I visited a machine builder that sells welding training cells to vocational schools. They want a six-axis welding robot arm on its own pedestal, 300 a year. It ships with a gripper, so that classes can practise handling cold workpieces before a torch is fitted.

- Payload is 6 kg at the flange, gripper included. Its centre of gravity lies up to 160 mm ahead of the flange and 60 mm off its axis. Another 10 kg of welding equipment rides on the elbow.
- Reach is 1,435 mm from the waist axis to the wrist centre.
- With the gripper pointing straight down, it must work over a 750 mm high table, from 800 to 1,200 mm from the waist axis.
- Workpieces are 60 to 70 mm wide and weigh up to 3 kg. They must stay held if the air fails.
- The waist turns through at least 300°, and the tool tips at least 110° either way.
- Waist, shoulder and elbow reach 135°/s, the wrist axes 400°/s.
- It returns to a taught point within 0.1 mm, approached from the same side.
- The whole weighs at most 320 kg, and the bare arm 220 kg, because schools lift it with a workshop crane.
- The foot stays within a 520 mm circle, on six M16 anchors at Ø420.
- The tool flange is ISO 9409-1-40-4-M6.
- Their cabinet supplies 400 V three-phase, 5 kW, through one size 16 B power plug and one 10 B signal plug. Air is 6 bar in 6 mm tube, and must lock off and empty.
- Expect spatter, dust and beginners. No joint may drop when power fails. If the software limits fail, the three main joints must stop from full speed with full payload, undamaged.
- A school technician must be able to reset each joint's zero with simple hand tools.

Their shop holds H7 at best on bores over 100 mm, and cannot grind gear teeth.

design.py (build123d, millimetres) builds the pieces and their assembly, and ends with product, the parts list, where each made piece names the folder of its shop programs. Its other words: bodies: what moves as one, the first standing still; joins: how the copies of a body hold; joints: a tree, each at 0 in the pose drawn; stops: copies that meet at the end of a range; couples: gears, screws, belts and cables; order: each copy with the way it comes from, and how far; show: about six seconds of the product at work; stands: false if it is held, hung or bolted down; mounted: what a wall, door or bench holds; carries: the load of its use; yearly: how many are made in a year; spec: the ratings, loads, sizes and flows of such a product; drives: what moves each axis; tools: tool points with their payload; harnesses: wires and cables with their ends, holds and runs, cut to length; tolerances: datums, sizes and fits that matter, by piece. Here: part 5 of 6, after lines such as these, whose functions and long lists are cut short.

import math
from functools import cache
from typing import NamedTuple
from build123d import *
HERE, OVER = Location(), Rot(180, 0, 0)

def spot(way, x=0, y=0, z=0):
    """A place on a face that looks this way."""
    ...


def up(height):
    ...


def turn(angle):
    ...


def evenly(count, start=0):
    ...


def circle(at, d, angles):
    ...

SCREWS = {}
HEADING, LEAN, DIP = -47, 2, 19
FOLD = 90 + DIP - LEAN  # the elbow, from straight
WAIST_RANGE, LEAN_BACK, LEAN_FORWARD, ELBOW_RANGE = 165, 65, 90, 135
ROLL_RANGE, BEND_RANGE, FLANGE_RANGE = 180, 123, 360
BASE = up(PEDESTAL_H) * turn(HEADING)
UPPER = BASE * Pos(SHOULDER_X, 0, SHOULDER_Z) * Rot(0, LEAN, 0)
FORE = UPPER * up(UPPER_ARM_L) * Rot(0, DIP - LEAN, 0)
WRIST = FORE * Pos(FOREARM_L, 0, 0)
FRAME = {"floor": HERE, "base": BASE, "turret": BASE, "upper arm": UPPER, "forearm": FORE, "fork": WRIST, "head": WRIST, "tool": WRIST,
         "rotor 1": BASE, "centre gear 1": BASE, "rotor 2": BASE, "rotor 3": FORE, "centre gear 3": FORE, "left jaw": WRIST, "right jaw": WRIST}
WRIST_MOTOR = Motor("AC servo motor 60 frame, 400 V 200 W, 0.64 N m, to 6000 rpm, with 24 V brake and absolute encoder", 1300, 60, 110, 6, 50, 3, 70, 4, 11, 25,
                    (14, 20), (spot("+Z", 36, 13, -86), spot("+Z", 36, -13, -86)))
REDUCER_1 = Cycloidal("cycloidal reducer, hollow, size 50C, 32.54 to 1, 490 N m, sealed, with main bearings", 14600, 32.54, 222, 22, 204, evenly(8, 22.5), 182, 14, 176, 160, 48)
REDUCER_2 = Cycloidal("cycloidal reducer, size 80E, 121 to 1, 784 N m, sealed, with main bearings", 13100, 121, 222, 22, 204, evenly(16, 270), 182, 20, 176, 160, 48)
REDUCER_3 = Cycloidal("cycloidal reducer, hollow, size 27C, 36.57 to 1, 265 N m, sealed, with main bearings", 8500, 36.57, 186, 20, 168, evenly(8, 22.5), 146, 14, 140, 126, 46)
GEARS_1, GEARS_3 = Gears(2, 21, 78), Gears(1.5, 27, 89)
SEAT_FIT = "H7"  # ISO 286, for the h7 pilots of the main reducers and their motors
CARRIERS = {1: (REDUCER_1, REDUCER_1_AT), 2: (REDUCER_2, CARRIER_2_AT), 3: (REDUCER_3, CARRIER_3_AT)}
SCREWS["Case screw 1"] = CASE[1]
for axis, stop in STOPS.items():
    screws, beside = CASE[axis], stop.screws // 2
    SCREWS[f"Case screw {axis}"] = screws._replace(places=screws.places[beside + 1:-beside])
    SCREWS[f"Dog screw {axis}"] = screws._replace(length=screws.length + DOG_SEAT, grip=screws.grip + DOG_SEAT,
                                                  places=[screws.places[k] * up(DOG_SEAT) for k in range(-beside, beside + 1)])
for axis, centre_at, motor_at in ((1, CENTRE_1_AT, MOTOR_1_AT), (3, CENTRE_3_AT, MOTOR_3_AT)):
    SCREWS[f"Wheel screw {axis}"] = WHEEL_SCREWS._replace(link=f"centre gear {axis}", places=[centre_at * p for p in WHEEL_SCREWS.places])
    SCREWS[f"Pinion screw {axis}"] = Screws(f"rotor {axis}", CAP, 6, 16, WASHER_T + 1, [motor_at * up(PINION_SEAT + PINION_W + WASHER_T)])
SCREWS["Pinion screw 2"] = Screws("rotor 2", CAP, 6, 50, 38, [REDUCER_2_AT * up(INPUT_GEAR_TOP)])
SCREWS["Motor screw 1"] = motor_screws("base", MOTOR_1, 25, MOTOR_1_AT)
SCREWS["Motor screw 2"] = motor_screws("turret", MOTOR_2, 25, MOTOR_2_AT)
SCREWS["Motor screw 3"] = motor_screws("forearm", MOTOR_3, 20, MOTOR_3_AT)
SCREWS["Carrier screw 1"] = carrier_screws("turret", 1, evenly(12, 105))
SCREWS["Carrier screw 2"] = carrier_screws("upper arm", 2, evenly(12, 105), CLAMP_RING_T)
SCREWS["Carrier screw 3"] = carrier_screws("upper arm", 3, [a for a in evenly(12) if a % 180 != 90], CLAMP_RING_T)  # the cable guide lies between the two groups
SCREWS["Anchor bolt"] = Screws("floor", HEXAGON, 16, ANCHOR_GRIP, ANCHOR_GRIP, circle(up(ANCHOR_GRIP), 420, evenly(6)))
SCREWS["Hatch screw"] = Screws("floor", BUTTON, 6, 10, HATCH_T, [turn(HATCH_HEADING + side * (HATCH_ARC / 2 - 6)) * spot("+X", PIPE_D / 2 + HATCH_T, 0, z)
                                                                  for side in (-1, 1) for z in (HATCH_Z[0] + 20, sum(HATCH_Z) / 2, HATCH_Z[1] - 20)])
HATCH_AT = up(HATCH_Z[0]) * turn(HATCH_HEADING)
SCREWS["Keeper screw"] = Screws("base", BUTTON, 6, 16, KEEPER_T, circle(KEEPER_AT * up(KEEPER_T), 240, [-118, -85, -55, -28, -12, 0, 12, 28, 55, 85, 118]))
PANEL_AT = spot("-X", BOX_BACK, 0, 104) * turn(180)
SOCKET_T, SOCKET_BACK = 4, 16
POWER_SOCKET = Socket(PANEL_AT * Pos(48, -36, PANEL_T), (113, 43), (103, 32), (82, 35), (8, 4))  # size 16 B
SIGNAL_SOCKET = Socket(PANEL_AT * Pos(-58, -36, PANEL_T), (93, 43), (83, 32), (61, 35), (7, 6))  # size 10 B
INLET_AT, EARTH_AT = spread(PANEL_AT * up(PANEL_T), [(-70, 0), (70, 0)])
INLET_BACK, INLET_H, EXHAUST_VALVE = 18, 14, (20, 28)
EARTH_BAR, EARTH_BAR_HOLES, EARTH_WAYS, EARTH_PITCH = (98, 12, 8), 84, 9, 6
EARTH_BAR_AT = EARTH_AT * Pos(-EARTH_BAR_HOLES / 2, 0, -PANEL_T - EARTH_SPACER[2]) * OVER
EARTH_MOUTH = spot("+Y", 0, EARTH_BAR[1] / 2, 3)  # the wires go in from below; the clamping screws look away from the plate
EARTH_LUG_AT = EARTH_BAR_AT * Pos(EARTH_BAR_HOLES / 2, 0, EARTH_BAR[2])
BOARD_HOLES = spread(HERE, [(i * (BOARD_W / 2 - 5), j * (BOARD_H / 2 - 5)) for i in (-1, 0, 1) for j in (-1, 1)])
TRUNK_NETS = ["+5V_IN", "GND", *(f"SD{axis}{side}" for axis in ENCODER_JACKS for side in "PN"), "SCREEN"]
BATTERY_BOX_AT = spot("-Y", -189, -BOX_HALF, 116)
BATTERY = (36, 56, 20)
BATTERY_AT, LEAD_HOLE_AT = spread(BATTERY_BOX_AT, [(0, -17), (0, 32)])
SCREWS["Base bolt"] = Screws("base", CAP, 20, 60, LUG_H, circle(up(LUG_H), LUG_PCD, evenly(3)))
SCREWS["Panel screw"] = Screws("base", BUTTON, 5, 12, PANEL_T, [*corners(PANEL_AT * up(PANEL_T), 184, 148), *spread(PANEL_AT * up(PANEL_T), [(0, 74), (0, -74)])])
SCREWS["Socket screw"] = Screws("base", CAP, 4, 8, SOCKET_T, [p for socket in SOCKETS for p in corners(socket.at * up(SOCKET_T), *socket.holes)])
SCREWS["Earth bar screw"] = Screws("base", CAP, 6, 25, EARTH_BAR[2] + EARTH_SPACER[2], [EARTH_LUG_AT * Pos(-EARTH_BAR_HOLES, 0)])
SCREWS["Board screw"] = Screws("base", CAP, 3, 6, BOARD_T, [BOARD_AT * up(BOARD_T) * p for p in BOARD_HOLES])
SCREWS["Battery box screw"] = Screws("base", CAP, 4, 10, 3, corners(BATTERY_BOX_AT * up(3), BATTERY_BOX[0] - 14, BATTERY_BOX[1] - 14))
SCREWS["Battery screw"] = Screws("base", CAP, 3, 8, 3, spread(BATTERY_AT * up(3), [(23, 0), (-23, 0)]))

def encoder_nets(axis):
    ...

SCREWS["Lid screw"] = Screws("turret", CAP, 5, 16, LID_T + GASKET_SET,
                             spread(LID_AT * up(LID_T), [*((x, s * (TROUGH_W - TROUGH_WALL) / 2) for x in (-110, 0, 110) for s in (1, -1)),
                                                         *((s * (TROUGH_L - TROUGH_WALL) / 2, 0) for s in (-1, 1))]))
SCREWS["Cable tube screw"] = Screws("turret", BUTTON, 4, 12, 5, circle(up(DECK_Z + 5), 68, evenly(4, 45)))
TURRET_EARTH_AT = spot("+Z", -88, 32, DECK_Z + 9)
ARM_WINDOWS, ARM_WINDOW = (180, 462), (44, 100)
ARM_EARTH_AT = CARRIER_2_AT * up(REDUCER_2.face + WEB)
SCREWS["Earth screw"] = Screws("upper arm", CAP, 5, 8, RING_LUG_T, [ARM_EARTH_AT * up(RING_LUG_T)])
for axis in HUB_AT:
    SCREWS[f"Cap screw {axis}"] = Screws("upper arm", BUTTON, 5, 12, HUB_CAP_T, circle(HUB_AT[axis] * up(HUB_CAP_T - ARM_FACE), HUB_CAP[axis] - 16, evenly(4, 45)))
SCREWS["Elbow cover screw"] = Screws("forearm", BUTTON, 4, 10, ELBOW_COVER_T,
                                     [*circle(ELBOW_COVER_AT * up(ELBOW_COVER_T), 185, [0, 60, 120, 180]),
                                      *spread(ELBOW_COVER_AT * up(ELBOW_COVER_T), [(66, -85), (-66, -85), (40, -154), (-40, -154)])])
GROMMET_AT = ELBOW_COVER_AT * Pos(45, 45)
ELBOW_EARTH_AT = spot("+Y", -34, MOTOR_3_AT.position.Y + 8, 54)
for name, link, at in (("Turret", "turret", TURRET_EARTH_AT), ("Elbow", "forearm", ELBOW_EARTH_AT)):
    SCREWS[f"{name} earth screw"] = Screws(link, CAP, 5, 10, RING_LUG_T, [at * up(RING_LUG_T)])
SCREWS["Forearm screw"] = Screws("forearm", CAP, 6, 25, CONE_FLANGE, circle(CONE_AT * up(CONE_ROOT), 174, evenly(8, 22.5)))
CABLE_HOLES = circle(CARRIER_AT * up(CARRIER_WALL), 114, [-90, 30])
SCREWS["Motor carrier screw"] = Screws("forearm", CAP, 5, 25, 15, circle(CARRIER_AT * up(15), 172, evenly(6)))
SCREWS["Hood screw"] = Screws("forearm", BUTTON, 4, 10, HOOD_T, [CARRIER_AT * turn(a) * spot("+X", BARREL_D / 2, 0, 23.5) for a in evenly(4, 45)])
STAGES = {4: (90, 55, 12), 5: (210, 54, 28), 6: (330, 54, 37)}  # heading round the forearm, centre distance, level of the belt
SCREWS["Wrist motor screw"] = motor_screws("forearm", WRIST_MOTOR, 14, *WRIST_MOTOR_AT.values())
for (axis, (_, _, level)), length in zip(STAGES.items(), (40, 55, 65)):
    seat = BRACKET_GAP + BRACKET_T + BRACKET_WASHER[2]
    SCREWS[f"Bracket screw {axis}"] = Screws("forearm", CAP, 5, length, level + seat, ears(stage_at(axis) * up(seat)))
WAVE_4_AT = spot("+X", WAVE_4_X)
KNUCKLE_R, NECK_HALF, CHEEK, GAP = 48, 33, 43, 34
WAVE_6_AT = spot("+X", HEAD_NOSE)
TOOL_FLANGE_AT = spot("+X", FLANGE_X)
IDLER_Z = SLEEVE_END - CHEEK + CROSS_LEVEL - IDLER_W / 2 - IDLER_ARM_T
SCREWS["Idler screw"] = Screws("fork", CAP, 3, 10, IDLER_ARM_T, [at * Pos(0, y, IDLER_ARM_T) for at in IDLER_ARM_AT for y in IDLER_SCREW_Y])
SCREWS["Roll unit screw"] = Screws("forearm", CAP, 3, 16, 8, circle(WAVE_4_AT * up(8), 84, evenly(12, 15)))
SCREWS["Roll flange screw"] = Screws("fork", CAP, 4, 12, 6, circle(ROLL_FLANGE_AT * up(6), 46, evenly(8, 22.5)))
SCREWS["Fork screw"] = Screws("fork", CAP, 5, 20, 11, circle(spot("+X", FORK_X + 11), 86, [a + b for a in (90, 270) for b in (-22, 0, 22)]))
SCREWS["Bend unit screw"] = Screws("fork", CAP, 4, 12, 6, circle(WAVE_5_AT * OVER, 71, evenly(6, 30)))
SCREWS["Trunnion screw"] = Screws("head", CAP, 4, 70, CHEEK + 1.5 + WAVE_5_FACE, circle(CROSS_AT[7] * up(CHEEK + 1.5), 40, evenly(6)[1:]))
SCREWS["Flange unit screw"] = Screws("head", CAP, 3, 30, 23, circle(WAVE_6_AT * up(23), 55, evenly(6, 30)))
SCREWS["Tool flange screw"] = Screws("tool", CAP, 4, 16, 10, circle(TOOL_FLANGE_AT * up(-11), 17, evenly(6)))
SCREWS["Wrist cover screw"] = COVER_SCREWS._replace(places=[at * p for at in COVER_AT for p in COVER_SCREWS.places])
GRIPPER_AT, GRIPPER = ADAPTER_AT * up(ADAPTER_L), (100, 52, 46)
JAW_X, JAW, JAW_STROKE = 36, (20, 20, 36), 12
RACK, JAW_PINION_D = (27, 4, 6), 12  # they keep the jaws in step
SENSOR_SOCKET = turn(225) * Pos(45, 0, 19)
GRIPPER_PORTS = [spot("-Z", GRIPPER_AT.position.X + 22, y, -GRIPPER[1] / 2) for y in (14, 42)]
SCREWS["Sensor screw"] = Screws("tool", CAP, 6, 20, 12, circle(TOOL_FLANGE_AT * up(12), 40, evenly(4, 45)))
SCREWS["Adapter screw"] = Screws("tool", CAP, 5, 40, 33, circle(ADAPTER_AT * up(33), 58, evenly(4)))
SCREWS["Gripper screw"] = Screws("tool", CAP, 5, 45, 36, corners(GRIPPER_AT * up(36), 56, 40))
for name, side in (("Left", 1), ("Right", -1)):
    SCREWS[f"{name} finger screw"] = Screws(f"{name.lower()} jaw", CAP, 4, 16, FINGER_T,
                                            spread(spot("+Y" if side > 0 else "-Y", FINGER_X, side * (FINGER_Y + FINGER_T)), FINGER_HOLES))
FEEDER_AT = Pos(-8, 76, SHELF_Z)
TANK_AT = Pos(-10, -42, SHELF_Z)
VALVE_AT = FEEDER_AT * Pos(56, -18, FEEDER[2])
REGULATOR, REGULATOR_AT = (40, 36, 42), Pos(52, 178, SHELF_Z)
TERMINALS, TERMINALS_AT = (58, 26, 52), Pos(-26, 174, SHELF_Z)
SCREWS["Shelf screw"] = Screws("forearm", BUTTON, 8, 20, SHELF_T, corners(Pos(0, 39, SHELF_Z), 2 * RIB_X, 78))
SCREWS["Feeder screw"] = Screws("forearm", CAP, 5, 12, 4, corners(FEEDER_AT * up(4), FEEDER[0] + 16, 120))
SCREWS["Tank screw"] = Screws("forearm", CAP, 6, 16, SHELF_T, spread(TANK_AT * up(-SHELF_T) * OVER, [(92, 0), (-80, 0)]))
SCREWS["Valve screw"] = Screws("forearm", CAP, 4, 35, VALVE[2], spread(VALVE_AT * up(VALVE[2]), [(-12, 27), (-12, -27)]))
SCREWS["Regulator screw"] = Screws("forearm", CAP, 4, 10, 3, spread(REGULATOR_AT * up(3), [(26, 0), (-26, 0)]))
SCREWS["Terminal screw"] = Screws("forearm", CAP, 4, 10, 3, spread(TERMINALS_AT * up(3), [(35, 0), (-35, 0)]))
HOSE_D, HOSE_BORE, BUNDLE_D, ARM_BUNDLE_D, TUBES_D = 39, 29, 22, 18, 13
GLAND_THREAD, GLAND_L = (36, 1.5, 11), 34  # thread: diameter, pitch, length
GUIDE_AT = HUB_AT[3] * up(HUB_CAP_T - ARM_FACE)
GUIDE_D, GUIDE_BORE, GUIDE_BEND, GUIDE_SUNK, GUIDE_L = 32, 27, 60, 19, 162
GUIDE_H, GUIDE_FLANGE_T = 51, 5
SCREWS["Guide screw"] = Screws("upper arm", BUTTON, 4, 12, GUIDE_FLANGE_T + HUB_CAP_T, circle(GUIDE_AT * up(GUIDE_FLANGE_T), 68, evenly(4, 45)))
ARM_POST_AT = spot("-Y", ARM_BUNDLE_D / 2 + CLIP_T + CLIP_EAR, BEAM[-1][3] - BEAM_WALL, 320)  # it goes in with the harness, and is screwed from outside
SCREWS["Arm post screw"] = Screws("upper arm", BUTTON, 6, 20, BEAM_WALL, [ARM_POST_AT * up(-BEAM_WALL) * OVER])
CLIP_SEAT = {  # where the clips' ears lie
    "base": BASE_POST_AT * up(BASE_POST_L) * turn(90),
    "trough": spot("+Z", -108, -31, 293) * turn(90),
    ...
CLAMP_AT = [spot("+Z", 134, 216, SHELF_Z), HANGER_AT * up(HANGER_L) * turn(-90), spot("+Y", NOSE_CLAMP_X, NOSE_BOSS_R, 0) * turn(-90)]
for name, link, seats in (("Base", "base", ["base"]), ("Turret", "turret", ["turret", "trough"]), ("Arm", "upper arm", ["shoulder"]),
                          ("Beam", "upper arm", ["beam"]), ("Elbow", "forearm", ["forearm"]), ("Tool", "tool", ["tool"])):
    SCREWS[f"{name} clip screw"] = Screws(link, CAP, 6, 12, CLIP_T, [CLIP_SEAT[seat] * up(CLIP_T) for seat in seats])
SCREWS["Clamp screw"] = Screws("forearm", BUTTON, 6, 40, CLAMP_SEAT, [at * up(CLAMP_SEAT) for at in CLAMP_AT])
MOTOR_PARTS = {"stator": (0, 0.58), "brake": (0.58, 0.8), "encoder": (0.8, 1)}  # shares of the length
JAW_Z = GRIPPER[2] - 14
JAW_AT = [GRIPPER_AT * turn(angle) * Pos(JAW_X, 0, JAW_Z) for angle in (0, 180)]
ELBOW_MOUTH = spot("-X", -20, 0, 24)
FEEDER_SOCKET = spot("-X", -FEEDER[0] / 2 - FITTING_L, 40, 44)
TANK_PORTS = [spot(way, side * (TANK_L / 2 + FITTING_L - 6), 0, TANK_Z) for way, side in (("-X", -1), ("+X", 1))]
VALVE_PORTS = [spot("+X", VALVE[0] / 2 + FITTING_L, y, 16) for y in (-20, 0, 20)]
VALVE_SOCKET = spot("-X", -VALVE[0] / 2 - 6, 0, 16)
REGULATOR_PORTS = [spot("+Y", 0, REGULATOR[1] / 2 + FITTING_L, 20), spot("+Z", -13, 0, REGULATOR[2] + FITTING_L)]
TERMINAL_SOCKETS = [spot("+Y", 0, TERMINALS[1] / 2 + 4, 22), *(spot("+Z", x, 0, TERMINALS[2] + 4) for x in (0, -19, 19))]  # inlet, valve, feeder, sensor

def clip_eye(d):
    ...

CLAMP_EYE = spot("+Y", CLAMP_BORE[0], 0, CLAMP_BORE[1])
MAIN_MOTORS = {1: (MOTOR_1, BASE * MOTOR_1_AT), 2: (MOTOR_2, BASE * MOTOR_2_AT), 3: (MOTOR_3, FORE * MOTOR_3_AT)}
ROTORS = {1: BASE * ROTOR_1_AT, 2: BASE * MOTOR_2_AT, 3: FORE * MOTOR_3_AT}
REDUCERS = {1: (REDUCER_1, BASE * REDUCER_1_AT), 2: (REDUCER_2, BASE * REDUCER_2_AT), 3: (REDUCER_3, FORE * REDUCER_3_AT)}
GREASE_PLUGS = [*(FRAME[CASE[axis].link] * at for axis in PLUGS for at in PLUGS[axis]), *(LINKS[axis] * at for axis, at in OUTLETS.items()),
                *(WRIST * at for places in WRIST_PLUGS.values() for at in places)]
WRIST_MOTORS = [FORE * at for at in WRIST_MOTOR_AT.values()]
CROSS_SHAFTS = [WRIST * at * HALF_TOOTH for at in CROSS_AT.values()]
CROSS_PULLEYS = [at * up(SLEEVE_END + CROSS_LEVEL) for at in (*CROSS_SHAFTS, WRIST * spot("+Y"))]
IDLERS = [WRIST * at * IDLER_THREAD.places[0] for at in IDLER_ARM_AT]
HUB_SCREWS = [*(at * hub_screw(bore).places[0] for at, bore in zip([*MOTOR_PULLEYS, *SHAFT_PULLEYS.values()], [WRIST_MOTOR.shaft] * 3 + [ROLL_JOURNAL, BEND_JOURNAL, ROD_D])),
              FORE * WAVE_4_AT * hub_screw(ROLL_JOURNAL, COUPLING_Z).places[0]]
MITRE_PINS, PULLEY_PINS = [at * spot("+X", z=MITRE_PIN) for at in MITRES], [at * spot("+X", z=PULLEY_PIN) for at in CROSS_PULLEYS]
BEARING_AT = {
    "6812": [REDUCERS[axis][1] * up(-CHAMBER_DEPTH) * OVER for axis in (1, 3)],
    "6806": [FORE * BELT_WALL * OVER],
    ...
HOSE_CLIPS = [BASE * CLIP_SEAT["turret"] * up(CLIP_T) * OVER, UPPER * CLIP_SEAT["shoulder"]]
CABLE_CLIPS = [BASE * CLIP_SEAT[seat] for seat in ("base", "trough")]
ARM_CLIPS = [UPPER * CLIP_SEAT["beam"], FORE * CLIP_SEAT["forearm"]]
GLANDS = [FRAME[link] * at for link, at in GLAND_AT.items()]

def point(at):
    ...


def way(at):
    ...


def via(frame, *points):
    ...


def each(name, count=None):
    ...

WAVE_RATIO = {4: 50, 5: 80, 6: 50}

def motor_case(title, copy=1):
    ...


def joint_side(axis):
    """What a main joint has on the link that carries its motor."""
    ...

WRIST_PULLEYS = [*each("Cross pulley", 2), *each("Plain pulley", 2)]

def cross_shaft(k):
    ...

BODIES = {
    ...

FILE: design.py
    "forearm": ["Elbow housing-1", "Elbow cover-1", "Grommet-1", "Forearm-1", "Forearm dowel-1", *joint_side(3), "Elbow dog-1", "Bearing 6812 outer-2",
                "Motor carrier-1", "Shaft guard-1", "Motor hood-1", "Bearing 6806 outer-1",
                *(copy for axis in STAGES for copy in (*each(f"Motor {axis} spacer", 2), *motor_case("Wrist motor", axis - 3))), *each("Motor bracket", 3), *each("Bracket washer", 6),
                "Roll belt-1", *each("Motor belt", 2), "Reducer 4 case-1", "Roll seal-1", "Equipment shelf-1", "Wire feeder-1", "Air tank-1", "Valve-1", "Regulator-1", "Gauge-1",
                "Terminal box-1", "Hanger-1", *each("Tube clamp", 3), *each("Clamp plate", 3), "Arm clip-2", "Hose gland-2", "Elbow hose-1"],
    "fork": ["Wrist fork-1", "Roll flange-1", "Reducer 4 flexspline-1", "Reducer 5 case-1", *each("Bearing sleeve", 2), *each("Sleeve set screw", 2), *each("Bearing 698 outer", 4),
             "Bearing 6001 outer-1", "Bearing MR128 outer-1", "Bearing 6810 outer-1", *each("Wrist cover", 2), "Left belt-1", "Right belt-1",
             *each("Idler arm", 2), *each("Idler stud", 2), "Grease plug-10", "Grease plug-11",
             "Bearing shim-1", "Fork seal-1", "Stub seal-1", *each("Shaft seal", 2), *each("Sleeve seal", 2)],
    "left idler": ["Idler roller-1"], "right idler": ["Idler roller-2"],
    "head": ["Wrist head-1", "Trunnion-1", "Reducer 5 flexspline-1", "Reducer 6 case-1", "Bearing 6810 inner-1", "Bearing 698 outer-5", "Bearing 698 outer-6",
             "Grease plug-12", "Grease plug-13", "Shaft seal-3", "Sleeve seal-3", "Sleeve seal-4"],
    "tool": ["Tool flange-1", "Reducer 6 flexspline-1", "Tool dowel-1", "Collision guard-1", "Gripper adapter-1", "Gripper body-1", *each("Air elbow", 2), "Tube clip-1"],
    "left jaw": ["Gripper jaw-1", "Finger-1", "Finger pad-1"],
    "right jaw": ["Gripper jaw-2", "Finger-2", "Finger pad-2"],
    "jaw pinion": ["Gripper pinion-1"],
    "rotor 1": ["Motor 1 rotor-1", "Key-1", "Waist pinion-1", "End washer-1"],
    "centre gear 1": ["Reducer 1 input-1", "Waist wheel-1", "Bearing 6812 inner-1"],
    "rotor 2": ["Motor 2 rotor-1", "Key-2", "Reducer 2 input-1"],
    "rotor 3": ["Motor 3 rotor-1", "Key-3", "Elbow pinion-1", "End washer-2"],
    "centre gear 3": ["Reducer 3 input-1", "Elbow wheel-1", "Bearing 6812 inner-2"],
    **{f"rotor {k + 3}": [f"Wrist motor rotor-{k}", f"Motor pulley-{k}", f"Hub screw-{k}"] for k in (1, 2, 3)},
    "roll shaft": ["Roll shaft-1", "Roll pulley-1", "Hub screw-4", "Reducer 4 wave generator-1", "Hub screw-7", "Bearing 6806 inner-1", "Bearing 6803 outer-1"],
    "bend shaft": ["Bend shaft-1", "Bend stub-1", "Bend pulley-1", "Hub screw-5", "Hollow mitre gear-1", "Bearing 6001 inner-1", "Bearing 6803 inner-1",
                   "Bearing 688 outer-1", "Bearing 698 outer-7", "Bend journal-1", "Shaft seal-4"],
    "flange shaft": ["Flange shaft-1", "Pulley stub-1", "Gear stub-1", *each("Stub pin", 2), "Flange pulley-1", "Hub screw-6", "Mitre gear-4", "Gear pin-4",
                     "Bearing MR128 inner-1", "Bearing 688 inner-1", "Bearing 698 inner-7"],
    "left cross shaft": cross_shaft(1), "right cross shaft": cross_shaft(2), "head cross shaft": cross_shaft(3),
    "wave generator 5": ["Reducer 5 wave generator-1", "Plain pulley-2", "Pulley pin-4"],
    "wave generator 6": ["Reducer 6 wave generator-1", "Mitre gear-5", "Gear pin-5"],
}
for name, screws in SCREWS.items():
    BODIES.get(screws.link, BODIES["base"]).extend(each(name))

BEARING_SEATS = [  # bearing, copy, the shaft and the housing that grip it; none where the ring floats
    ("6812", 1, "Reducer 1 input-1", "Base-1"), ("6812", 2, "Reducer 3 input-1", "Elbow housing-1"), ("6806", 1, "Roll shaft-1", None),
    ("6803", 1, "Bend journal-1", None), ("6001", 1, "Bend stub-1", "Wrist fork-1"), ("MR128", 1, "Gear stub-1", "Wrist fork-1"),
    ("688", 1, None, "Bend stub-1"), ("698", 7, "Pulley stub-1", None), ("6810", 1, "Trunnion-1", "Wrist fork-1"),
    *(("698", 2 * k - end, f"Cross shaft-{k}", housing) for k, housing in ((1, "Bearing sleeve-1"), (2, "Bearing sleeve-2"), (3, "Trunnion-1")) for end in (1, 0))]
CLAMPED = [*((f"Motor pulley-{k}", f"Wrist motor rotor-{k}") for k in (1, 2, 3)), ("Roll pulley-1", "Roll shaft-1"), ("Bend pulley-1", "Bend journal-1"),
           ("Flange pulley-1", "Pulley stub-1"), ("Reducer 4 wave generator-1", "Roll shaft-1")]
PINNED = [  # pin, hub, shaft
    *zip(each("Gear pin", 5), each("Mitre gear", 5), [*each("Cross shaft", 3), "Gear stub-1", "Reducer 6 wave generator-1"]),
    *zip(each("Pulley pin", 4), WRIST_PULLEYS, [*each("Cross shaft", 3), "Reducer 5 wave generator-1"]),
    ("Stub pin-1", "Flange shaft-1", "Pulley stub-1"), ("Stub pin-2", "Flange shaft-1", "Gear stub-1")]
JOINS = [
    ["Pedestal pipe-1", "Pedestal foot-1", "weld"], ["Pedestal head-1", "Pedestal pipe-1", "weld"],  # MAG fillet welds all round
    *([dowel, "Pedestal head-1", "press"] for dowel in each("Base dowel", 2)), ["Tool dowel-1", "Tool flange-1", "press"],
    ["Tube seal-1", "Base-1", "press"], ["Roll seal-1", "Forearm-1", "press"], ["Stub seal-1", "Roll flange-1", "press"],
    *([seal, seat, "press"] for seal, seat in zip(each("Shaft seal", 4), [*each("Bearing sleeve", 2), "Trunnion-1", "Bend stub-1"])),
    ["Grommet-1", "Elbow cover-1", "snap"], ["Edge trim-1", "Upper arm-1", "snap"], ["Lead sleeve-1", "Base-1", "snap"],
    ["Elbow hose-1", "Hose gland-2", "press"],  # the claws of both glands catch in the conduit's ribs
    *([f"Link dowel-{axis}", f"Reducer {axis} carrier-1", "press"] for axis in CARRIERS), ["Forearm dowel-1", "Elbow housing-1", "press"],
    *([copy, "Base-1", "rests"] for copy in ("Waist stop-1", *each("Waist buffer", 2))),  # shut in by the keeper
    *([buffer, "Upper arm-1", "glue"] for name in ("Shoulder buffer", "Elbow buffer") for buffer in each(name, 2)),
    *([hub, shaft, "clamp"] for hub, shaft in CLAMPED), *([pin, piece, "press"] for pin, *pieces in PINNED for piece in pieces),
    ["Bend journal-1", "Bend shaft-1", "press"], ["Bend shaft-1", "Bend stub-1", "press"], ["Hollow mitre gear-1", "Bend stub-1", "press"],
    *([f"Finger pad-{k}", f"Finger-{k}", "glue"] for k in (1, 2)),
    ["Shaft guard-1", "Motor carrier-1", "glue"],  # retaining compound
    ["Guide bush-1", "Cable guide-1", "glue"],  # epoxy
    # the inner rings on the long and cross shafts are push fits with retaining compound
    *([f"Bearing {size} {ring}-{k}", seat, "press"] for size, k, *seats in BEARING_SEATS for ring, seat in zip(("inner", "outer"), seats) if seat)]


def hinge(name, on, moves, at, *limits):
    return {"name": name, "type": "hinge", "on": on, "moves": moves, "at": point(at), "axis": way(at), **({"range": list(limits)} if limits else {})}


def spins(body, on, at):
    return hinge(body, on, body, at)


JOINTS = [
    hinge("waist", "base", "turret", REDUCERS[1][1], -WAIST_RANGE, WAIST_RANGE),
    hinge("shoulder", "turret", "upper arm", REDUCERS[2][1] * OVER, -LEAN_BACK - LEAN, LEAN_FORWARD - LEAN),
    hinge("elbow", "upper arm", "forearm", REDUCERS[3][1] * OVER, -ELBOW_RANGE - FOLD, ELBOW_RANGE - FOLD),
    hinge("roll", "forearm", "fork", FORE * WAVE_4_AT, -ROLL_RANGE, ROLL_RANGE),
    hinge("bend", "fork", "head", WRIST * spot("+Y"), -BEND_RANGE, BEND_RANGE),
    hinge("flange", "head", "tool", WRIST * WAVE_6_AT * up(20), -FLANGE_RANGE, FLANGE_RANGE),
    *({"name": body, "type": "slide", "on": "tool", "moves": body, "at": point(WRIST * at), "axis": way(WRIST * at * spot("-X")), "range": [0, JAW_STROKE]}
      for body, at in zip(("left jaw", "right jaw"), JAW_AT)),
    spins("jaw pinion", "tool", WRIST * GRIPPER_AT * up(JAW_Z - 4)),
    spins("rotor 1", "base", ROTORS[1]), spins("centre gear 1", "base", BEARING_AT["6812"][0] * OVER), spins("rotor 2", "turret", ROTORS[2] * OVER),
    spins("rotor 3", "forearm", ROTORS[3] * OVER), spins("centre gear 3", "forearm", BEARING_AT["6812"][1]),
    *(spins(f"rotor {axis}", "forearm", at) for axis, at in zip(STAGES, WRIST_MOTORS)),
    spins("roll shaft", "forearm", BEARING_AT["6806"][0]), spins("bend shaft", "fork", BEARING_AT["6001"][0] * OVER), spins("flange shaft", "fork", BEARING_AT["MR128"][0]),
    *(spins(f"{name} cross shaft", on, at * up(CHEEK)) for name, on, at in zip(("left", "right", "head"), ("fork", "fork", "head"), CROSS_SHAFTS)),
    *(spins(f"{side} idler", "fork", at * up(IDLER_Z)) for side, at in zip(("left", "right"), IDLERS)),  # the belts' backs turn them; no couple
    spins("wave generator 5", "fork", CROSS_PULLEYS[3]), spins("wave generator 6", "head", WRIST * WAVE_6_AT)]


def couple(follows, drive, follower, driver, **how):
    return {"follows": follows, "drive": drive, "between": [follower, driver], **how}


COUPLES = [  # each wrist train is given with the other two axes still; the controller takes out their coupling
    couple("centre gear 1", "waist", "Reducer 1 input-1", "Reducer 1 carrier-1", ratio=-REDUCER_1.ratio, unit=True),
    couple("rotor 1", "centre gear 1", "Waist pinion-1", "Waist wheel-1", ratio=-GEARS_1.wheel / GEARS_1.pinion),
    couple("rotor 2", "shoulder", "Reducer 2 input-1", "Reducer 2 carrier-1", ratio=REDUCER_2.ratio, unit=True),
    couple("centre gear 3", "elbow", "Reducer 3 input-1", "Reducer 3 carrier-1", ratio=REDUCER_3.ratio, unit=True),
    couple("rotor 3", "centre gear 3", "Elbow pinion-1", "Elbow wheel-1", ratio=-GEARS_3.wheel / GEARS_3.pinion),
    couple("roll shaft", "roll", "Reducer 4 wave generator-1", "Reducer 4 flexspline-1", ratio=-WAVE_RATIO[4], unit=True),
    couple("rotor 4", "roll shaft", "Motor pulley-1", "Roll pulley-1", belt="Roll belt-1"),
    couple("wave generator 5", "bend", "Reducer 5 wave generator-1", "Reducer 5 flexspline-1", ratio=-WAVE_RATIO[5], unit=True),
    couple("left cross shaft", "wave generator 5", "Cross pulley-1", "Plain pulley-2", belt="Left belt-1"),
    couple("bend shaft", "left cross shaft", "Hollow mitre gear-1", "Mitre gear-1", ratio=1),
    couple("rotor 5", "bend shaft", "Motor pulley-2", "Bend pulley-1", belt="Motor belt-1"),
    couple("wave generator 6", "flange", "Reducer 6 wave generator-1", "Reducer 6 flexspline-1", ratio=-WAVE_RATIO[6], unit=True),
    couple("head cross shaft", "wave generator 6", "Mitre gear-3", "Mitre gear-5", ratio=-1),
    couple("right cross shaft", "head cross shaft", "Cross pulley-2", "Plain pulley-1", belt="Right belt-1"),
    couple("flange shaft", "right cross shaft", "Mitre gear-4", "Mitre gear-2", ratio=-1),
    couple("rotor 6", "flange shaft", "Motor pulley-3", "Flange pulley-1", belt="Motor belt-2"),
    couple("jaw pinion", "left jaw", "Gripper pinion-1", "Gripper jaw-1", ratio=math.degrees(2 / JAW_PINION_D), unit=True),
    couple("right jaw", "jaw pinion", "Gripper jaw-2", "Gripper pinion-1", ratio=math.radians(JAW_PINION_D / 2), unit=True)]


def drive(joint, title, copy, rated, peak, speed, **more):
    return {"joint": joint, "by": [f"{title} stator-{copy}", f"{title} rotor-{copy}"], "rated": rated, "peak": peak, "speed": speed, "brake": True, **more}


DRIVES = [
    drive("waist", "Motor 1", 1, 400, 1000, 200), drive("shoulder", "Motor 2", 1, 780, 1500, 165), drive("elbow", "Motor 3", 1, 250, 550, 150),
    drive("roll", "Wrist motor", 1, 25, 55, 450), drive("bend", "Wrist motor", 2, 22, 43, 450, **{"with": "roll"}),
    drive("flange", "Wrist motor", 3, 11, 23, 500, **{"with": "bend"}),  # its motor turns with the roll too
    {"joint": "left jaw", "by": ["Gripper body-1", "Gripper jaw-1"], "rated": 600, "peak": 600, "speed": 80}]  # 300 N at each of the linked jaws, without the spring

# ---------------------------------------------------------------- order of assembly


def put(copies, at=None, travel=60):
    """The copies come in against the Z axis of the place."""
    step = {"put": [copies] if isinstance(copies, str) else copies}
    return step if at is None else {**step, "from": way(at), "travel": travel}


def screw_in(*names, clear=2):
    steps = []
    for name in names:
        screws, sides = SCREWS[name], {}
        for copy, at in zip(each(name), screws.places):
            sides.setdefault(tuple(round(v, 4) for v in way(at)), (FRAME[screws.link] * at, []))[1].append(copy)
        steps += [put(copies, at, screws.length + clear) for at, copies in sides.values()]
    return steps


def group(name, steps, at, travel):
    return [{"group": name, "steps": steps}, put(f"@{name}", at, travel)]


def bearing(size, k=1):
    return [f"Bearing {size} inner-{k}", f"Bearing {size} outer-{k}"]


def wave_unit(axis):
    return [f"Reducer {axis} {part}-1" for part in ("case", "flexspline", "wave generator")]


def reducer_steps(axis, wheel=None, dog=None):
    """Dowel and bearing are pressed in on the bench, against an anvil. A hollow reducer's centre gear is supplied loose, and goes in ahead of it."""
    at, gear = REDUCERS[axis][1], f"Reducer {axis} input-1"
    unit, steps = [f"Reducer {axis} case-1", f"Reducer {axis} carrier-1"], []
    if wheel:  # the casting is warmed to 70 C, so that the bearing's outer ring drops into its seat
        steps = group(f"centre gear {axis}", [put(gear), put(wheel, at * OVER), *screw_in(f"Wheel screw {axis}"), put(bearing("6812", 1 + axis // 3), at * OVER, 20)], at, 90)
    else:
        unit.append(gear)
    return [*steps, *group(f"reducer {axis}", [put(unit), put(f"Link dowel-{axis}", at), put(f"Reducer {axis} seal-1", at * OVER)], at, 90), *screw_in(f"Case screw {axis}"),
            *([put(dog, at), *screw_in(f"Dog screw {axis}", clear=40)] if dog else []), put(f"Carrier seal-{axis}", at)]


def plug_steps(*numbers):
    return [put(f"Grease plug-{k}", GREASE_PLUGS[k - 1], 20) for k in numbers]


def motor_steps(axis, pinion=None):
    at = ROTORS[axis]
    steps = [put([*motor_case(f"Motor {axis}"), f"Motor {axis} rotor-1"]), put(f"Motor {axis} seal-1", at), put(f"Key-{axis}", at * spot("+X"), 90)]
    if pinion:
        steps += [put(pinion, at, 30), put(f"End washer-{1 + axis // 3}", at, 10), *screw_in(f"Pinion screw {axis}")]
    return [put([f"Grease plug-{2 * axis - 1}", f"Grease plug-{2 * axis}"], at * OVER, 20), *group(f"motor {axis}", steps, at * OVER, 220), *screw_in(f"Motor screw {axis}")]


def clamp_steps(k, at):
    return [put(CLAMPED[k - 1][0], at, 60), put(f"Hub screw-{k}", HUB_SCREWS[k - 1], 16)]


def mitre_steps(k, at):
    return [put(f"Mitre gear-{k}", at, 30), put(f"Gear pin-{k}", MITRE_PINS[k - 1], 20)]


def pulley_steps(k):
    return [put(WRIST_PULLEYS[k - 1], CROSS_PULLEYS[k - 1], 30), put(f"Pulley pin-{k}", PULLEY_PINS[k - 1], 20)]


def cross_shaft_steps(k, sleeve):
    """The outer bearing is pressed onto the bare shaft; for the inner one, the shaft's end and the sleeve stand on the anvil."""
    at = CROSS_SHAFTS[k - 1]
    return [put(sleeve), put(f"Shaft seal-{k}", at * OVER, 15), put(f"Sleeve seal-{k}", at * OVER, 25),
            *group(f"shaft and bearing {k}", [put(f"Cross shaft-{k}"), put(bearing("698", 2 * k), at, 30)], at, 60),
            put(bearing("698", 2 * k - 1), at * OVER, 25), *mitre_steps(k, at * OVER), *pulley_steps(k)]


def belt_step(belt):
    return {"put": [belt], "in_place": "wound"}  # looped over its flanged pulley first; the other pulley has no flanges to pass


def wrist_motor_steps(k):
    """Motor, pulley and bracket are joined on the bench, and go into the belt as one."""
    screws = each("Wrist motor screw")[4 * k - 4:4 * k]
    return [*group(f"wrist motor {k}", [put([*motor_case("Wrist motor", k), f"Wrist motor rotor-{k}"]), *clamp_steps(k, FRONT),
                                         put(f"Motor bracket-{k}", FRONT, 40), put(screws, REAR, 18)], REAR, 120),
            put([f"Bracket washer-{2 * k - 1}", f"Bracket washer-{2 * k}"], REAR, 20), *screw_in(f"Bracket screw {k + 3}")]


FRONT, REAR, LEFT, RIGHT = (FORE * spot(side) for side in ("+X", "-X", "+Y", "-Y"))
PANEL = BASE * PANEL_AT
ORDER = [
    put("Pedestal foot-1"), put("Pedestal pipe-1", HERE), put("Pedestal head-1", HERE),
    *({"put": [f"{name}-{k + 1}"], "path": [[0, 0, 55], point(at)]} for k, at in enumerate(circle(HERE, 160, evenly(6))) for name in ("Anchor washer", "Anchor bolt")),
    put(each("Base dowel", 2), HERE, 20),
    *group("base", [put("Base-1"), put([*each("Floor plug", 4), "Tube seal-1"], HERE, 70), *reducer_steps(1, "Waist wheel-1"),
                    *motor_steps(1, "Waist pinion-1"), put("Cable post-1", OVER, 170)], HERE, 60),
    *screw_in("Base bolt"),
    put(each("Waist buffer", 2), HERE), put("Waist stop-1", HERE), put("Stop keeper-1", HERE), *screw_in("Keeper screw"),
    put("Turret-1", HERE, 80), *screw_in("Carrier screw 1"),
    put("Tube ring-1", HERE), put("Cable tube-1", HERE, 170), *screw_in("Cable tube screw"), *plug_steps(7),
    *reducer_steps(2, dog="Shoulder dog-1"), *motor_steps(2), *screw_in("Pinion screw 2"),
    *group("upper arm", [put("Upper arm-1"), put([*each("Shoulder buffer", 2), *each("Elbow buffer", 2)], LEFT, 80)], RIGHT, 200),
    put("Shoulder clamp ring-1", RIGHT, 90), *screw_in("Carrier screw 2"),
    *group("elbow", [put("Elbow housing-1"), *reducer_steps(3, "Elbow wheel-1", "Elbow dog-1"), *motor_steps(3, "Elbow pinion-1"),
                     *screw_in("Elbow earth screw"), put("Forearm dowel-1", FRONT, 15)], LEFT, 80),
    put("Elbow clamp ring-1", RIGHT, 50), *screw_in("Carrier screw 3", "Earth screw", "Turret earth screw"), *plug_steps(8, 9), put("Edge trim-1", RIGHT, 100),
    put("Forearm-1", FRONT), *screw_in("Forearm screw"),
    *group("motor carrier", [put("Motor carrier-1"), put("Shaft guard-1", FRONT, 30)], REAR, 340), *screw_in("Motor carrier screw"),

    *group("roll drive", [put(wave_unit(4)), put("Roll shaft-1", REAR, 30), put("Hub screw-7", HUB_SCREWS[6], 16)], FRONT, 580),
    *screw_in("Roll unit screw"),
    *group("roll flange", [put("Roll flange-1"), put("Stub seal-1", REAR, 10)], FRONT, 30), *screw_in("Roll flange screw"), put("Roll seal-1", FRONT, 20),
    put(bearing("6806"), REAR, 40), *clamp_steps(4, REAR),
    *group("fork", [put("Wrist fork-1"),
                    *group("inner shafts", [put("Bend stub-1"), put("Shaft seal-4", REAR, 35), put(bearing("688"), REAR, 30), put("Bend shaft-1", REAR, 30),
                                            put("Bend journal-1", REAR, 30), put(bearing("6001"), FRONT, 30), put("Hollow mitre gear-1", FRONT, 30),
                                            *group("flange shaft", [put("Flange shaft-1"), put("Pulley stub-1", REAR, 30), put("Gear stub-1", FRONT, 30),
                                                                    put(each("Stub pin", 2), LEFT, 15)], REAR, 680),
                                            *mitre_steps(4, FRONT), put(bearing("MR128"), FRONT, 10)], REAR, 80),
                    put(["Bearing shim-1", "Fork seal-1"], REAR, 620)], FRONT, 640),
    *screw_in("Fork screw"),
    *group("left cross shaft", cross_shaft_steps(1, "Bearing sleeve-1"), LEFT, 60), *group("right cross shaft", cross_shaft_steps(2, "Bearing sleeve-2"), RIGHT, 60),
    put(each("Sleeve set screw", 2), FORE, 40),
    put("Wrist head-1", FRONT, 100),
    *group("bend drive", [put(wave_unit(5)), *pulley_steps(4)], LEFT, 50), *screw_in("Bend unit screw"),
    *group("trunnion", [*cross_shaft_steps(3, "Trunnion-1"), put(bearing("6810"), LEFT, 40)], RIGHT, 60), *screw_in("Trunnion screw"),
    *group("flange drive", [put(wave_unit(6)), put("Sleeve seal-4", REAR, 45), *mitre_steps(5, REAR)], FRONT, 60), *screw_in("Flange unit screw"), *plug_steps(10, 11, 12, 13),
    put("Tool flange-1", FRONT, 20), *screw_in("Tool flange screw"), put("Tool dowel-1", FRONT, 15),
    belt_step("Left belt-1"), belt_step("Right belt-1"),
    *(step for k, at in enumerate(IDLERS, 1)
      for step in group(f"idler {k}", [put(f"Idler arm-{k}"), put([f"Idler stud-{k}", f"Idler roller-{k}"], at, 10)], at * spot("+Y"), 70)), *screw_in("Idler screw"),
    put("Wrist cover-1", LEFT, 30), put("Wrist cover-2", RIGHT, 30), *screw_in("Wrist cover screw"),
    put(bearing("6803"), REAR, 50), *clamp_steps(5, REAR), put(bearing("698", 7), REAR, 30), *clamp_steps(6, REAR),
    put([copy for axis in STAGES for copy in each(f"Motor {axis} spacer", 2)], REAR, 40),
    *map(belt_step, ("Roll belt-1", *each("Motor belt", 2))), *wrist_motor_steps(1), *wrist_motor_steps(2), *wrist_motor_steps(3),
    *group("shelf", [put("Equipment shelf-1"), put("Air tank-1", FORE, 20), *screw_in("Tank screw"), put("Hanger-1", FORE * OVER, 20)], FORE, 100), *screw_in("Shelf screw"),
    put(["Wire feeder-1", "Regulator-1", "Terminal box-1", "Tube clamp-1"], FORE, 120), *screw_in("Feeder screw", "Regulator screw", "Terminal screw"),
    put("Gauge-1", FRONT, 15), put("Valve-1", FORE, 40), *screw_in("Valve screw"), put("Tube clamp-2", FORE * OVER, 20), put("Tube clamp-3", LEFT, 20),
    *(put(f"Clamp plate-{k}", FORE * at, 20) for k, at in enumerate(CLAMP_AT, 1)), *screw_in("Clamp screw"),
    put("Collision guard-1", FRONT, 20), *screw_in("Sensor screw"), put("Gripper adapter-1", FRONT, 20), *screw_in("Adapter screw"),
    put(["Gripper body-1", *each("Gripper jaw", 2), "Gripper pinion-1"], FRONT, 40), *screw_in("Gripper screw"), put([*each("Air elbow", 2), "Tube clip-1"], FORE * OVER, 30),
    *screw_in("Tool clip screw"),
    *group("left finger", [put("Finger-1"), put("Finger pad-1", RIGHT, 10)], LEFT, 20), *group("right finger", [put("Finger-2"), put("Finger pad-2", LEFT, 10)], RIGHT, 20),
    *screw_in("Left finger screw", "Right finger screw"),
    put("Lead sleeve-1", BASE * BATTERY_AT, 30), put("Battery-1", BASE * BATTERY_AT, 30), *screw_in("Battery screw"),
    # The harness is laid here, with the cable way open. Its bare contacts are strung through the loose glands, guide and hose, which then close over it.
    put("Hose gland-1", GLANDS[0], 30), put("Hose gland-2", RIGHT, 30),
    {"group": "beam clip", "steps": [put("Arm post-1"), put("Arm clip-1", RIGHT, 30), *screw_in("Beam clip screw")]},
    {"put": ["@beam clip"], "path": via(Rot(*UPPER.orientation), (-10, 0, ARM_WINDOWS[1] - ARM_POST_AT.position.Z), (0, -100, 0))}, *screw_in("Arm post screw"),
    *group("elbow cap", [put("Elbow cap-1"), put("Cable guide-1", RIGHT, 50), *screw_in("Guide screw"), put(each("Guide nut", 4), LEFT, 10),
                         put("Guide bush-1", RIGHT, 20), put("Swivel gland-1", RIGHT, 20)], RIGHT, 50),
    *screw_in("Cap screw 3"), put("Elbow hose-1", RIGHT, 40),
    put("Cable clip-1", OVER, 90), *screw_in("Base clip screw"),
    put(["Hose clip-1", "Cable clip-2"], HERE), *screw_in("Turret clip screw"), put("Hose clip-2", RIGHT, 20), *screw_in("Arm clip screw"),
    put("Arm clip-2", LEFT, 150), *screw_in("Elbow clip screw"),
    *group("connector plate", [put("Connector plate-1"), put(["Power inlet-1", "Panel socket-1", "Air inlet-1", "Earth stud-1"], PANEL, 30), *screw_in("Socket screw"),
                               put(each("Earth spacer", 2), PANEL * OVER, 35), put("Earth bar-1", PANEL * OVER, 20), *screw_in("Earth bar screw"), put("Earth nut-1", PANEL * OVER, 10),
                               put(each("Board standoff", len(BOARD_HOLES)), PANEL * OVER, 20), put("Junction board-1", PANEL * OVER, 20), *screw_in("Board screw")], PANEL, 50),
    *screw_in("Panel screw"), put("Exhaust valve-1", PANEL, 20),
    *group("elbow cover", [put("Elbow cover-1"), put("Grommet-1", LEFT, 10)], LEFT, 20), *screw_in("Elbow cover screw"),
    put("Battery box-1", BASE * BATTERY_BOX_AT, 50), *screw_in("Battery box screw", clear=32),
    put("Shoulder cap-1", RIGHT, 20), *screw_in("Cap screw 2"),
    put("Turret gasket-1", HERE, 50), put("Turret cover-1", HERE, 50), *screw_in("Lid screw", clear=60),
    put("Motor hood-1", REAR, 180), *screw_in("Hood screw"),
    put("Pedestal cover-1", HATCH_AT * spot("+X"), 160), *screw_in("Hatch screw")]


# ---------------------------------------------------------------- wiring
#
# The controller stands in a cabinet of its own, with the six servo drives, the brake outputs and the stop circuit,
# which opens the drives' contactor and drops the brakes. Its two cables plug into X1 (power) and X2 (signals).
#   400 V three-phase from each drive: 3.5, 4.7, 2.4 and 3 x 0.7 A (peaks three times that); X1 to each motor's power plug
#   24 V from each brake output: 0.8, 0.8, 0.5 and 3 x 0.3 A; X1 to the same plugs
#   5 V, 0.6 A from the controller: X2 to the junction board's 1.1 A fuse, and on to each encoder, with its data pair
#   3.6 V from the battery: through the board's diode to each encoder's turn counter; it is changed at its own plug, with the 5 V on
#   42 V, 2.4 A from the welding source for the wire feeder, and 24 V, 0.1 A from two outputs for the valve's coils: X2 to the terminal box
#   24 V, 0.02 A of the stop circuit: X2 to the terminal box, through the collision sensor's closed switch, and back
#   earth: X1's leading contact to the earth stud and bar, and from the bar to each motor, the turret, the upper arm and the elbow housing
#   screens: pin 7 of each encoder's plugs; the board leads them through its standoffs to the connector plate, and on to X2
#   air, 6 bar: exhaust valve, inlet, regulator with gauge, tank, valve, gripper; without power the valve stays put, and without air the gripper's spring holds.
#     Shutting the exhaust valve, or unplugging the supply, empties tank and gripper back through the regulator
# All wires that share a run with the phases are fine-stranded and insulated for 600 V.

PHASES = {1: (1.5, 3.5, 0.8), 2: (1.5, 4.7, 0.8), 3: (1, 2.4, 0.5), **dict.fromkeys(STAGES, (1, 0.7, 0.3))}  # mm2, amps, brake amps
POWER_PINS = {"M23 6": {"U": 1, "V": 2, "PE": "PE", "+": 4, "-": 5, "W": 6},  # its third place is the leading earth contact, bonded to the shell
              "Mini-Fit 2x3": {"U": 1, "V": 2, "W": 3, "PE": 4, "+": 5, "-": 6}}
BONDS = {"turret earth": 2.5, "arm earth": 2.5, "elbow earth": 4}  # mm2
MOTORS = {**{axis: (f"Motor {axis}", 1, *unit) for axis, unit in MAIN_MOTORS.items()}, **{axis: ("Wrist motor", axis - 3, WRIST_MOTOR, at) for axis, at in zip(STAGES, WRIST_MOTORS)}}
ENCODER_CORES = [("red", 0.1), ("black", 0.1), ("orange", 0.001), ("brown", 0.001), ("blue", 0.02), ("white", 0.02), ("grey", 0)]  # the last is the drain wire
FEED_CORES = [["FEED+", "1", "1", "brown", 2.4], ["FEED-", "3", "3", "blue", 2.4]]
VALVE_CORES = [["OPEN", "4", "4", "black", 0.1], ["CLOSE", "2", "2", "white", 0.1], ["0V", "3", "3", "blue", 0.1]]
SENSOR_CORES = [["STOP+", "1", "1", "brown", 0.02], ["STOP-", "3", "3", "blue", 0.02]]
AIR_D, CONDUIT = 6, f"conduit {HOSE_BORE}"


def end(copy, by, at, **more):
    return {"on": copy, "by": by, "at": point(at), "out": way(at), "row": way(at * spot("+X")), **more}


def lug(copy, size, at):
    """A ring lug that lies on the place and points along its X axis."""
    return {**end(copy, f"ring M{size}", at * spot("+X")), "row": way(at)}


def hold(copy, at, **more):
    return {"by": copy, "at": point(at), "along": way(at), **more}


def late_hold(copy, at):
    return hold(copy, at, after=copy)


def breakout(link, at):
    return {"body": link, "at": point(FRAME[link] * at), "along": way(FRAME[link] * at)}


def board_end(number):
    return {"board": "Junction board-1", "ref": f"J{number}", "keyed": "numbered sleeves and stepped lengths"}


def panel_end(copy, socket, amps):
    return end("Connector plate-1", f"heavy-duty {math.prod(socket.contacts)}", BASE * socket.at * up(-SOCKET_BACK) * OVER, drawn=copy, amps=amps, fitted_in_place=True)


def motor_plugs(axis):
    return ("M23 6", "M23 12") if axis < 3 else ("Mini-Fit 2x3", "Micro-Fit 2x4")


def motor_end(axis, feedback):
    title, copy, motor, at = MOTORS[axis]
    mouth = motor.sockets[feedback]
    part = next(part for part, (_, share) in MOTOR_PARTS.items() if -mouth.position.Z < share * motor.length)
    return end(f"{title} {part}-{copy}", motor_plugs(axis)[feedback], at * mouth, keyed="numbered sleeves and stepped lengths", fitted_in_place=axis > 1)


def robot_wire(mm2, colour):
    return f"{mm2} mm2 PTFE flex 600 V {colour}"


def power_wires(axis):
    """The phases take X1's pins 1 to 18, and the brakes 21 to 32."""
    mm2, amps, brake = PHASES[axis]
    pin = {name: f"power{axis}.{contact}" for name, contact in POWER_PINS[motor_plugs(axis)[0]].items()}
    return [*([f"{phase}{axis}", f"x1.{3 * axis - 3 + k}", pin[phase], robot_wire(mm2, colour), amps] for k, phase, colour in zip((1, 2, 3), "UVW", ("brown", "black", "grey"))),
            ["PE", f"bar.{axis}", pin["PE"], robot_wire(mm2, "green-yellow")],
            *([f"BRAKE{axis}{pole}", f"x1.{18 + 2 * axis + k}", pin[pole], robot_wire(0.5, colour), brake] for k, pole, colour in ((1, "+", "red"), (2, "-", "blue")))]


def encoder_cable(axis):
    return {"kind": "7x0.14 screened robot cable for torsion, three twisted pairs and drain wire", "d": 5, "from": f"j{axis}", "to": f"encoder{axis}",
            "cores": [[net, str(k + 1), str(k + 1), *core] for k, (net, core) in enumerate(zip(encoder_nets(axis), ENCODER_CORES))]}


def air_tube(start, finish):
    return {"kind": "blue PU hose", "d": AIR_D, "from": start, "to": finish}


def lead(name, start, finish, length, points, cable, **more):
    return {"name": name, "ends": {cable["from"]: start, cable["to"]: finish}, "runs": [[cable["from"], length, *points, cable["to"]]], "cables": [cable], **more}


HARNESSES = [
    {"name": "Arm harness", "after": "Battery-1",
     "ends": {"x1": panel_end("Power inlet-1", POWER_SOCKET, 16), "x2": panel_end("Panel socket-1", SIGNAL_SOCKET, 10), **{f"j{k}": board_end(k) for k in range(2, 8)},
              "earth": lug("Earth stud-1", 6, BASE * EARTH_LUG_AT * turn(20)), "bar": end("Earth bar-1", "ferrule", BASE * EARTH_BAR_AT * EARTH_MOUTH, pitch=EARTH_PITCH),
              "turret earth": lug("Turret earth screw-1", 5, BASE * TURRET_EARTH_AT * turn(180)), "arm earth": lug("Earth screw-1", 5, UPPER * ARM_EARTH_AT * turn(90)),
              "elbow earth": lug("Elbow earth screw-1", 5, FORE * ELBOW_EARTH_AT * turn(150)),
              "inlet": end("Air inlet-1", "fitting", BASE * INLET_AT * up(-INLET_BACK) * OVER),
              **{f"power{axis}": motor_end(axis, False) for axis in MOTORS}, **{f"encoder{axis}": motor_end(axis, True) for axis in range(2, 7)},
              "terminals": end("Terminal box-1", "M17 7", FORE * TERMINALS_AT * TERMINAL_SOCKETS[0], fitted_in_place=True),
              "regulator": end("Regulator-1", "fitting", FORE * REGULATOR_AT * REGULATOR_PORTS[0])},
     "holds": {**{name: late_hold(f"Cable clip-{k + 1}", at * clip_eye(BUNDLE_D)) for k, (name, at) in enumerate(zip(("base", "trough"), CABLE_CLIPS))},
               **{name: late_hold(f"Arm clip-{k + 1}", at * clip_eye(ARM_BUNDLE_D)) for k, (name, at) in enumerate(zip(("beam", "housing"), ARM_CLIPS))},
               **{name: late_hold(f"Hose clip-{k + 1}", at * clip_eye(HOSE_D)) for k, (name, at) in enumerate(zip(("turret", "shoulder"), HOSE_CLIPS))},
               "gland1": late_hold("Hose gland-1", GLANDS[0] * up(GLAND_L - 8)), "gland2": late_hold("Hose gland-2", GLANDS[1]),
               "neck": breakout("turret", spot("+X", 140, 14, 312)), "top": breakout("forearm", CABLE_HOLES[0] * up(50)), "low": breakout("forearm", CABLE_HOLES[1] * up(30)),
               "window": breakout("upper arm", spot("+Z", 0, -158, 255)), "outside": breakout("forearm", GROMMET_AT * up(70))},
     "runs": [["x1", 73, "earth"], ["x1", 170, "base"], ["bar", 170, "base"], {"via": ["x2", 90, "j7"], "cover": "twisted"}, ["x2", 172, "base"], ["inlet", 180, "base"],
              *([f"j{axis}", 185, "base"] for axis in range(2, 7)), {"via": ["base", 160, "power1"], "cover": "braid"},
              # the waist twists 470 mm of loose, greased wires, 350 degrees a metre; they stay above the base's foot
              {"via": ["base", 470, *via(BASE, (-50, 0, 26), (-4, 0, 70), (0, 0, 160), (4, 0, 270), (-36, 0, 326)), "trough"], "cover": "braid"},
              {"via": ["trough", 395, *via(BASE, (-156, 24, 298), (-110, 55, 294), (0, 54, 298), (70, 40, 292)), "neck"], "cover": "sleeve"},
              {"via": ["neck", 85, "power2"], "cover": "sleeve"}, ["neck", 100, "encoder2"], ["trough", 135, "gland1"], ["trough", 70, "turret earth"],
              {"via": ["gland1", 238, *via(BASE, (-134, -158, 275), (-66, -175, 275)), "turret"], "cover": CONDUIT},
              {"via": ["turret", 430, *via(BASE, (150, -226, 270), (258, -240, 320)), "shoulder"], "cover": CONDUIT},
              {"via": ["shoulder", 167, "window"], "cover": CONDUIT}, {"via": ["window", 66, "beam"], "cover": "sleeve"},
              # at the elbow 830 mm of loose, greased wires twist in the smooth guide and hose, 160 degrees a metre; they are laid untwisted at the middle of the range
              {"via": ["beam", 830, *via(UPPER * GUIDE_AT, (0, -GUIDE_L, -GUIDE_SUNK), (0, -GUIDE_BEND, -GUIDE_SUNK), (0, -18, -1), (0, 0, GUIDE_H)),
                       *via(FORE, (0, -284, 0), (20, -333, 0), (85, -354, 0), (150, -333, 0), (170, -284, 0)), "gland2"], "cover": "braid"},
              ["window", 335, *via(UPPER, (0, -140, 285), (0, -122, 250), (0, -130, 90)), "arm earth"],
              {"via": ["gland2", 228, *via(FORE, (140, -36, 8), (80, -24, 32)), "housing"], "cover": "ties"}, ["housing", 75, "elbow earth"],
              ["housing", 185, *via(FORE, (-56, 20, 30), (-52, 50, -20)), "power3"], ["housing", 210, *via(FORE, (-62, 24, 30), (-56, 66, -20)), "encoder3"],
              ["housing", 180, *via(FORE, (-105, 0, 57)), "top"], {"via": ["housing", 210, *via(FORE, (-54, 24, 24), (-100, 48, -26)), "low"], "cover": "ties"},
              *([branch, length, f"{plug}{axis}"] for axis, branch, *lengths in ((4, "low", 80, 90), (5, "top", 90, 77), (6, "top", 85, 95))
                for plug, length in zip(("power", "encoder"), lengths)),
              {"via": ["housing", 230, *via(FORE, (-45, 30, 50), (-45, 108, 45)), "outside"], "cover": "braid"},
              {"via": ["outside", 175, *via(FORE, (-36, 268, 88)), "terminals"], "cover": "sleeve"}, ["outside", 210, *via(FORE, (4, 256, 86)), "regulator"]],
     "wires": [*(wire for axis in MOTORS for wire in power_wires(axis)), ["PE", "x1.PE", "earth.1", robot_wire(4, "green-yellow")],
               *(["PE", f"bar.{k}", f"{name}.1", robot_wire(mm2, "green-yellow")] for k, (name, mm2) in enumerate(BONDS.items(), len(MOTORS) + 1)),
               *([net, f"x2.{20 + k}", f"terminals.{k}", robot_wire(0.5, colour), amps] for k, (net, _, _, colour, amps) in enumerate(FEED_CORES + VALVE_CORES + SENSOR_CORES, 1)),
               *([net, f"x2.{k + 1}", f"j7.{k + 1}", "AWG24 " + ENCODER_CORES[k if k < 2 else -1 if net == "SCREEN" else 4 + k % 2][0], 0.6 if k < 2 else 0.02]
                 for k, net in enumerate(TRUNK_NETS))],
     "cables": [*map(encoder_cable, range(2, 7)), air_tube("inlet", "regulator")]},
    lead("Waist encoder lead", board_end(1), motor_end(1, True), 310, via(BASE, (-110, -90, 100)), encoder_cable(1), after="Battery-1"),
    {"name": "Battery lead", "after": "Battery-1",
     "ends": {"cell": end("Battery-1", "JST PH 2", BASE * BATTERY_AT * spot("+Y", 0, BATTERY[1] / 2, BATTERY[2] / 2)), "j8": board_end(8)},
     "runs": [{"via": ["cell", 135, *via(BASE, (-189, -124, 148), (-189, -100, 148)), "j8"], "cover": "twisted"}],
     "wires": [["GND", "cell.1", "j8.1", "AWG26 black", 0.001], ["CELL", "cell.2", "j8.2", "AWG26 red", 0.001]]},
    lead("Feeder lead", end("Terminal box-1", "M12 4", FORE * TERMINALS_AT * TERMINAL_SOCKETS[2]), end("Wire feeder-1", "M12 4", FORE * FEEDER_AT * FEEDER_SOCKET), 220,
         via(FORE, (-80, 160, 236), (-166, 126, 196)), {"kind": "2x0.5 cable", "d": 5, "from": "box", "to": "feeder", "cores": FEED_CORES}),
    lead("Valve lead", end("Terminal box-1", "M8 4", FORE * TERMINALS_AT * TERMINAL_SOCKETS[1]), end("Valve-1", "M8 4", FORE * VALVE_AT * VALVE_SOCKET), 150,
         via(FORE, (-32, 140, 222), (-38, 80, 208)), {"kind": "3x0.25 cable", "d": 4, "from": "box", "to": "valve", "cores": VALVE_CORES}),
    lead("Tank tube", end("Regulator-1", "fitting", FORE * REGULATOR_AT * REGULATOR_PORTS[1]), end("Air tank-1", "fitting", FORE * TANK_AT * TANK_PORTS[0]), 365,
         via(FORE, (10, 140, 204), (-100, 50, 200), (-176, -10, 188)), air_tube("regulator", "tank")),
    lead("Valve tube", end("Air tank-1", "fitting", FORE * TANK_AT * TANK_PORTS[1]), end("Valve-1", "fitting", FORE * VALVE_AT * VALVE_PORTS[0]), 160,
         via(FORE, (160, 0, 192)), air_tube("tank", "valve")),
    {"name": "Gripper tubes",
     "ends": {**{f"valve{k}": end("Valve-1", "fitting", FORE * VALVE_AT * VALVE_PORTS[k]) for k in (1, 2)},
              **{f"gripper{k}": end(f"Air elbow-{k}", "fitting", WRIST * GRIPPER_PORTS[k - 1] * ELBOW_MOUTH) for k in (1, 2)},
              "box": end("Terminal box-1", "M8 3", FORE * TERMINALS_AT * TERMINAL_SOCKETS[3]), "sensor": end("Collision guard-1", "M8 3", WRIST * TOOL_FLANGE_AT * SENSOR_SOCKET)},
     "holds": {**{f"clamp{k + 1}": hold(f"Tube clamp-{k + 1}", FORE * at * CLAMP_EYE) for k, at in enumerate(CLAMP_AT)},
               **{name: breakout("forearm", Pos(x, 0) * at * CLAMP_EYE) for name, at, x in (("hose start", CLAMP_AT[1], 30), ("hose end", CLAMP_AT[2], -30))},
               "tool": hold("Tube clip-1", WRIST * CLIP_SEAT["tool"] * clip_eye(TUBES_D))},
     "runs": [["valve1", 210, "clamp1"], ["valve2", 190, "clamp1"], ["clamp1", 235, *via(FORE, (130, 268, 104), (84, 216, 56)), "clamp2"],
              ["clamp2", 30, "hose start"], {"via": ["hose start", 234, *via(FORE, (250, 116, 34)), "hose end"], "cover": "conduit 17"}, ["hose end", 30, "clamp3"],
              {"via": ["clamp3", 680, *via(WRIST, (-20, 150, -40), (40, 100, -100)), "tool"], "cover": "white spiral"},
              ["tool", 79, "gripper1"], ["tool", 82, "gripper2"],
              ["box", 260, *via(FORE, (40, 192, 226), (130, 170, 176)), "clamp1"], ["tool", 130, *via(WRIST * TOOL_FLANGE_AT, (-4, -54, 82)), "sensor"]],
     "cables": [*(air_tube(f"valve{k}", f"gripper{k}") for k in (1, 2)),
                {"kind": "2x0.25 robot cable", "d": 4, "from": "box", "to": "sensor", "cores": SENSOR_CORES}]}]


def gear_seats(reducer, motor, zone):
    """The two bores that set a mesh, measured from the reducer's face and seat."""
    def skin(bore):
        return point(bore.at * Pos(-bore.d / 2, 0, -2))

    return {"datums": [point(reducer.at * Pos(-reducer.d / 2 - 4, 0)), skin(reducer)],
            "features": [{"at": skin(reducer), "size": SEAT_FIT}, {"at": skin(motor), "size": SEAT_FIT, "position": zone}]}
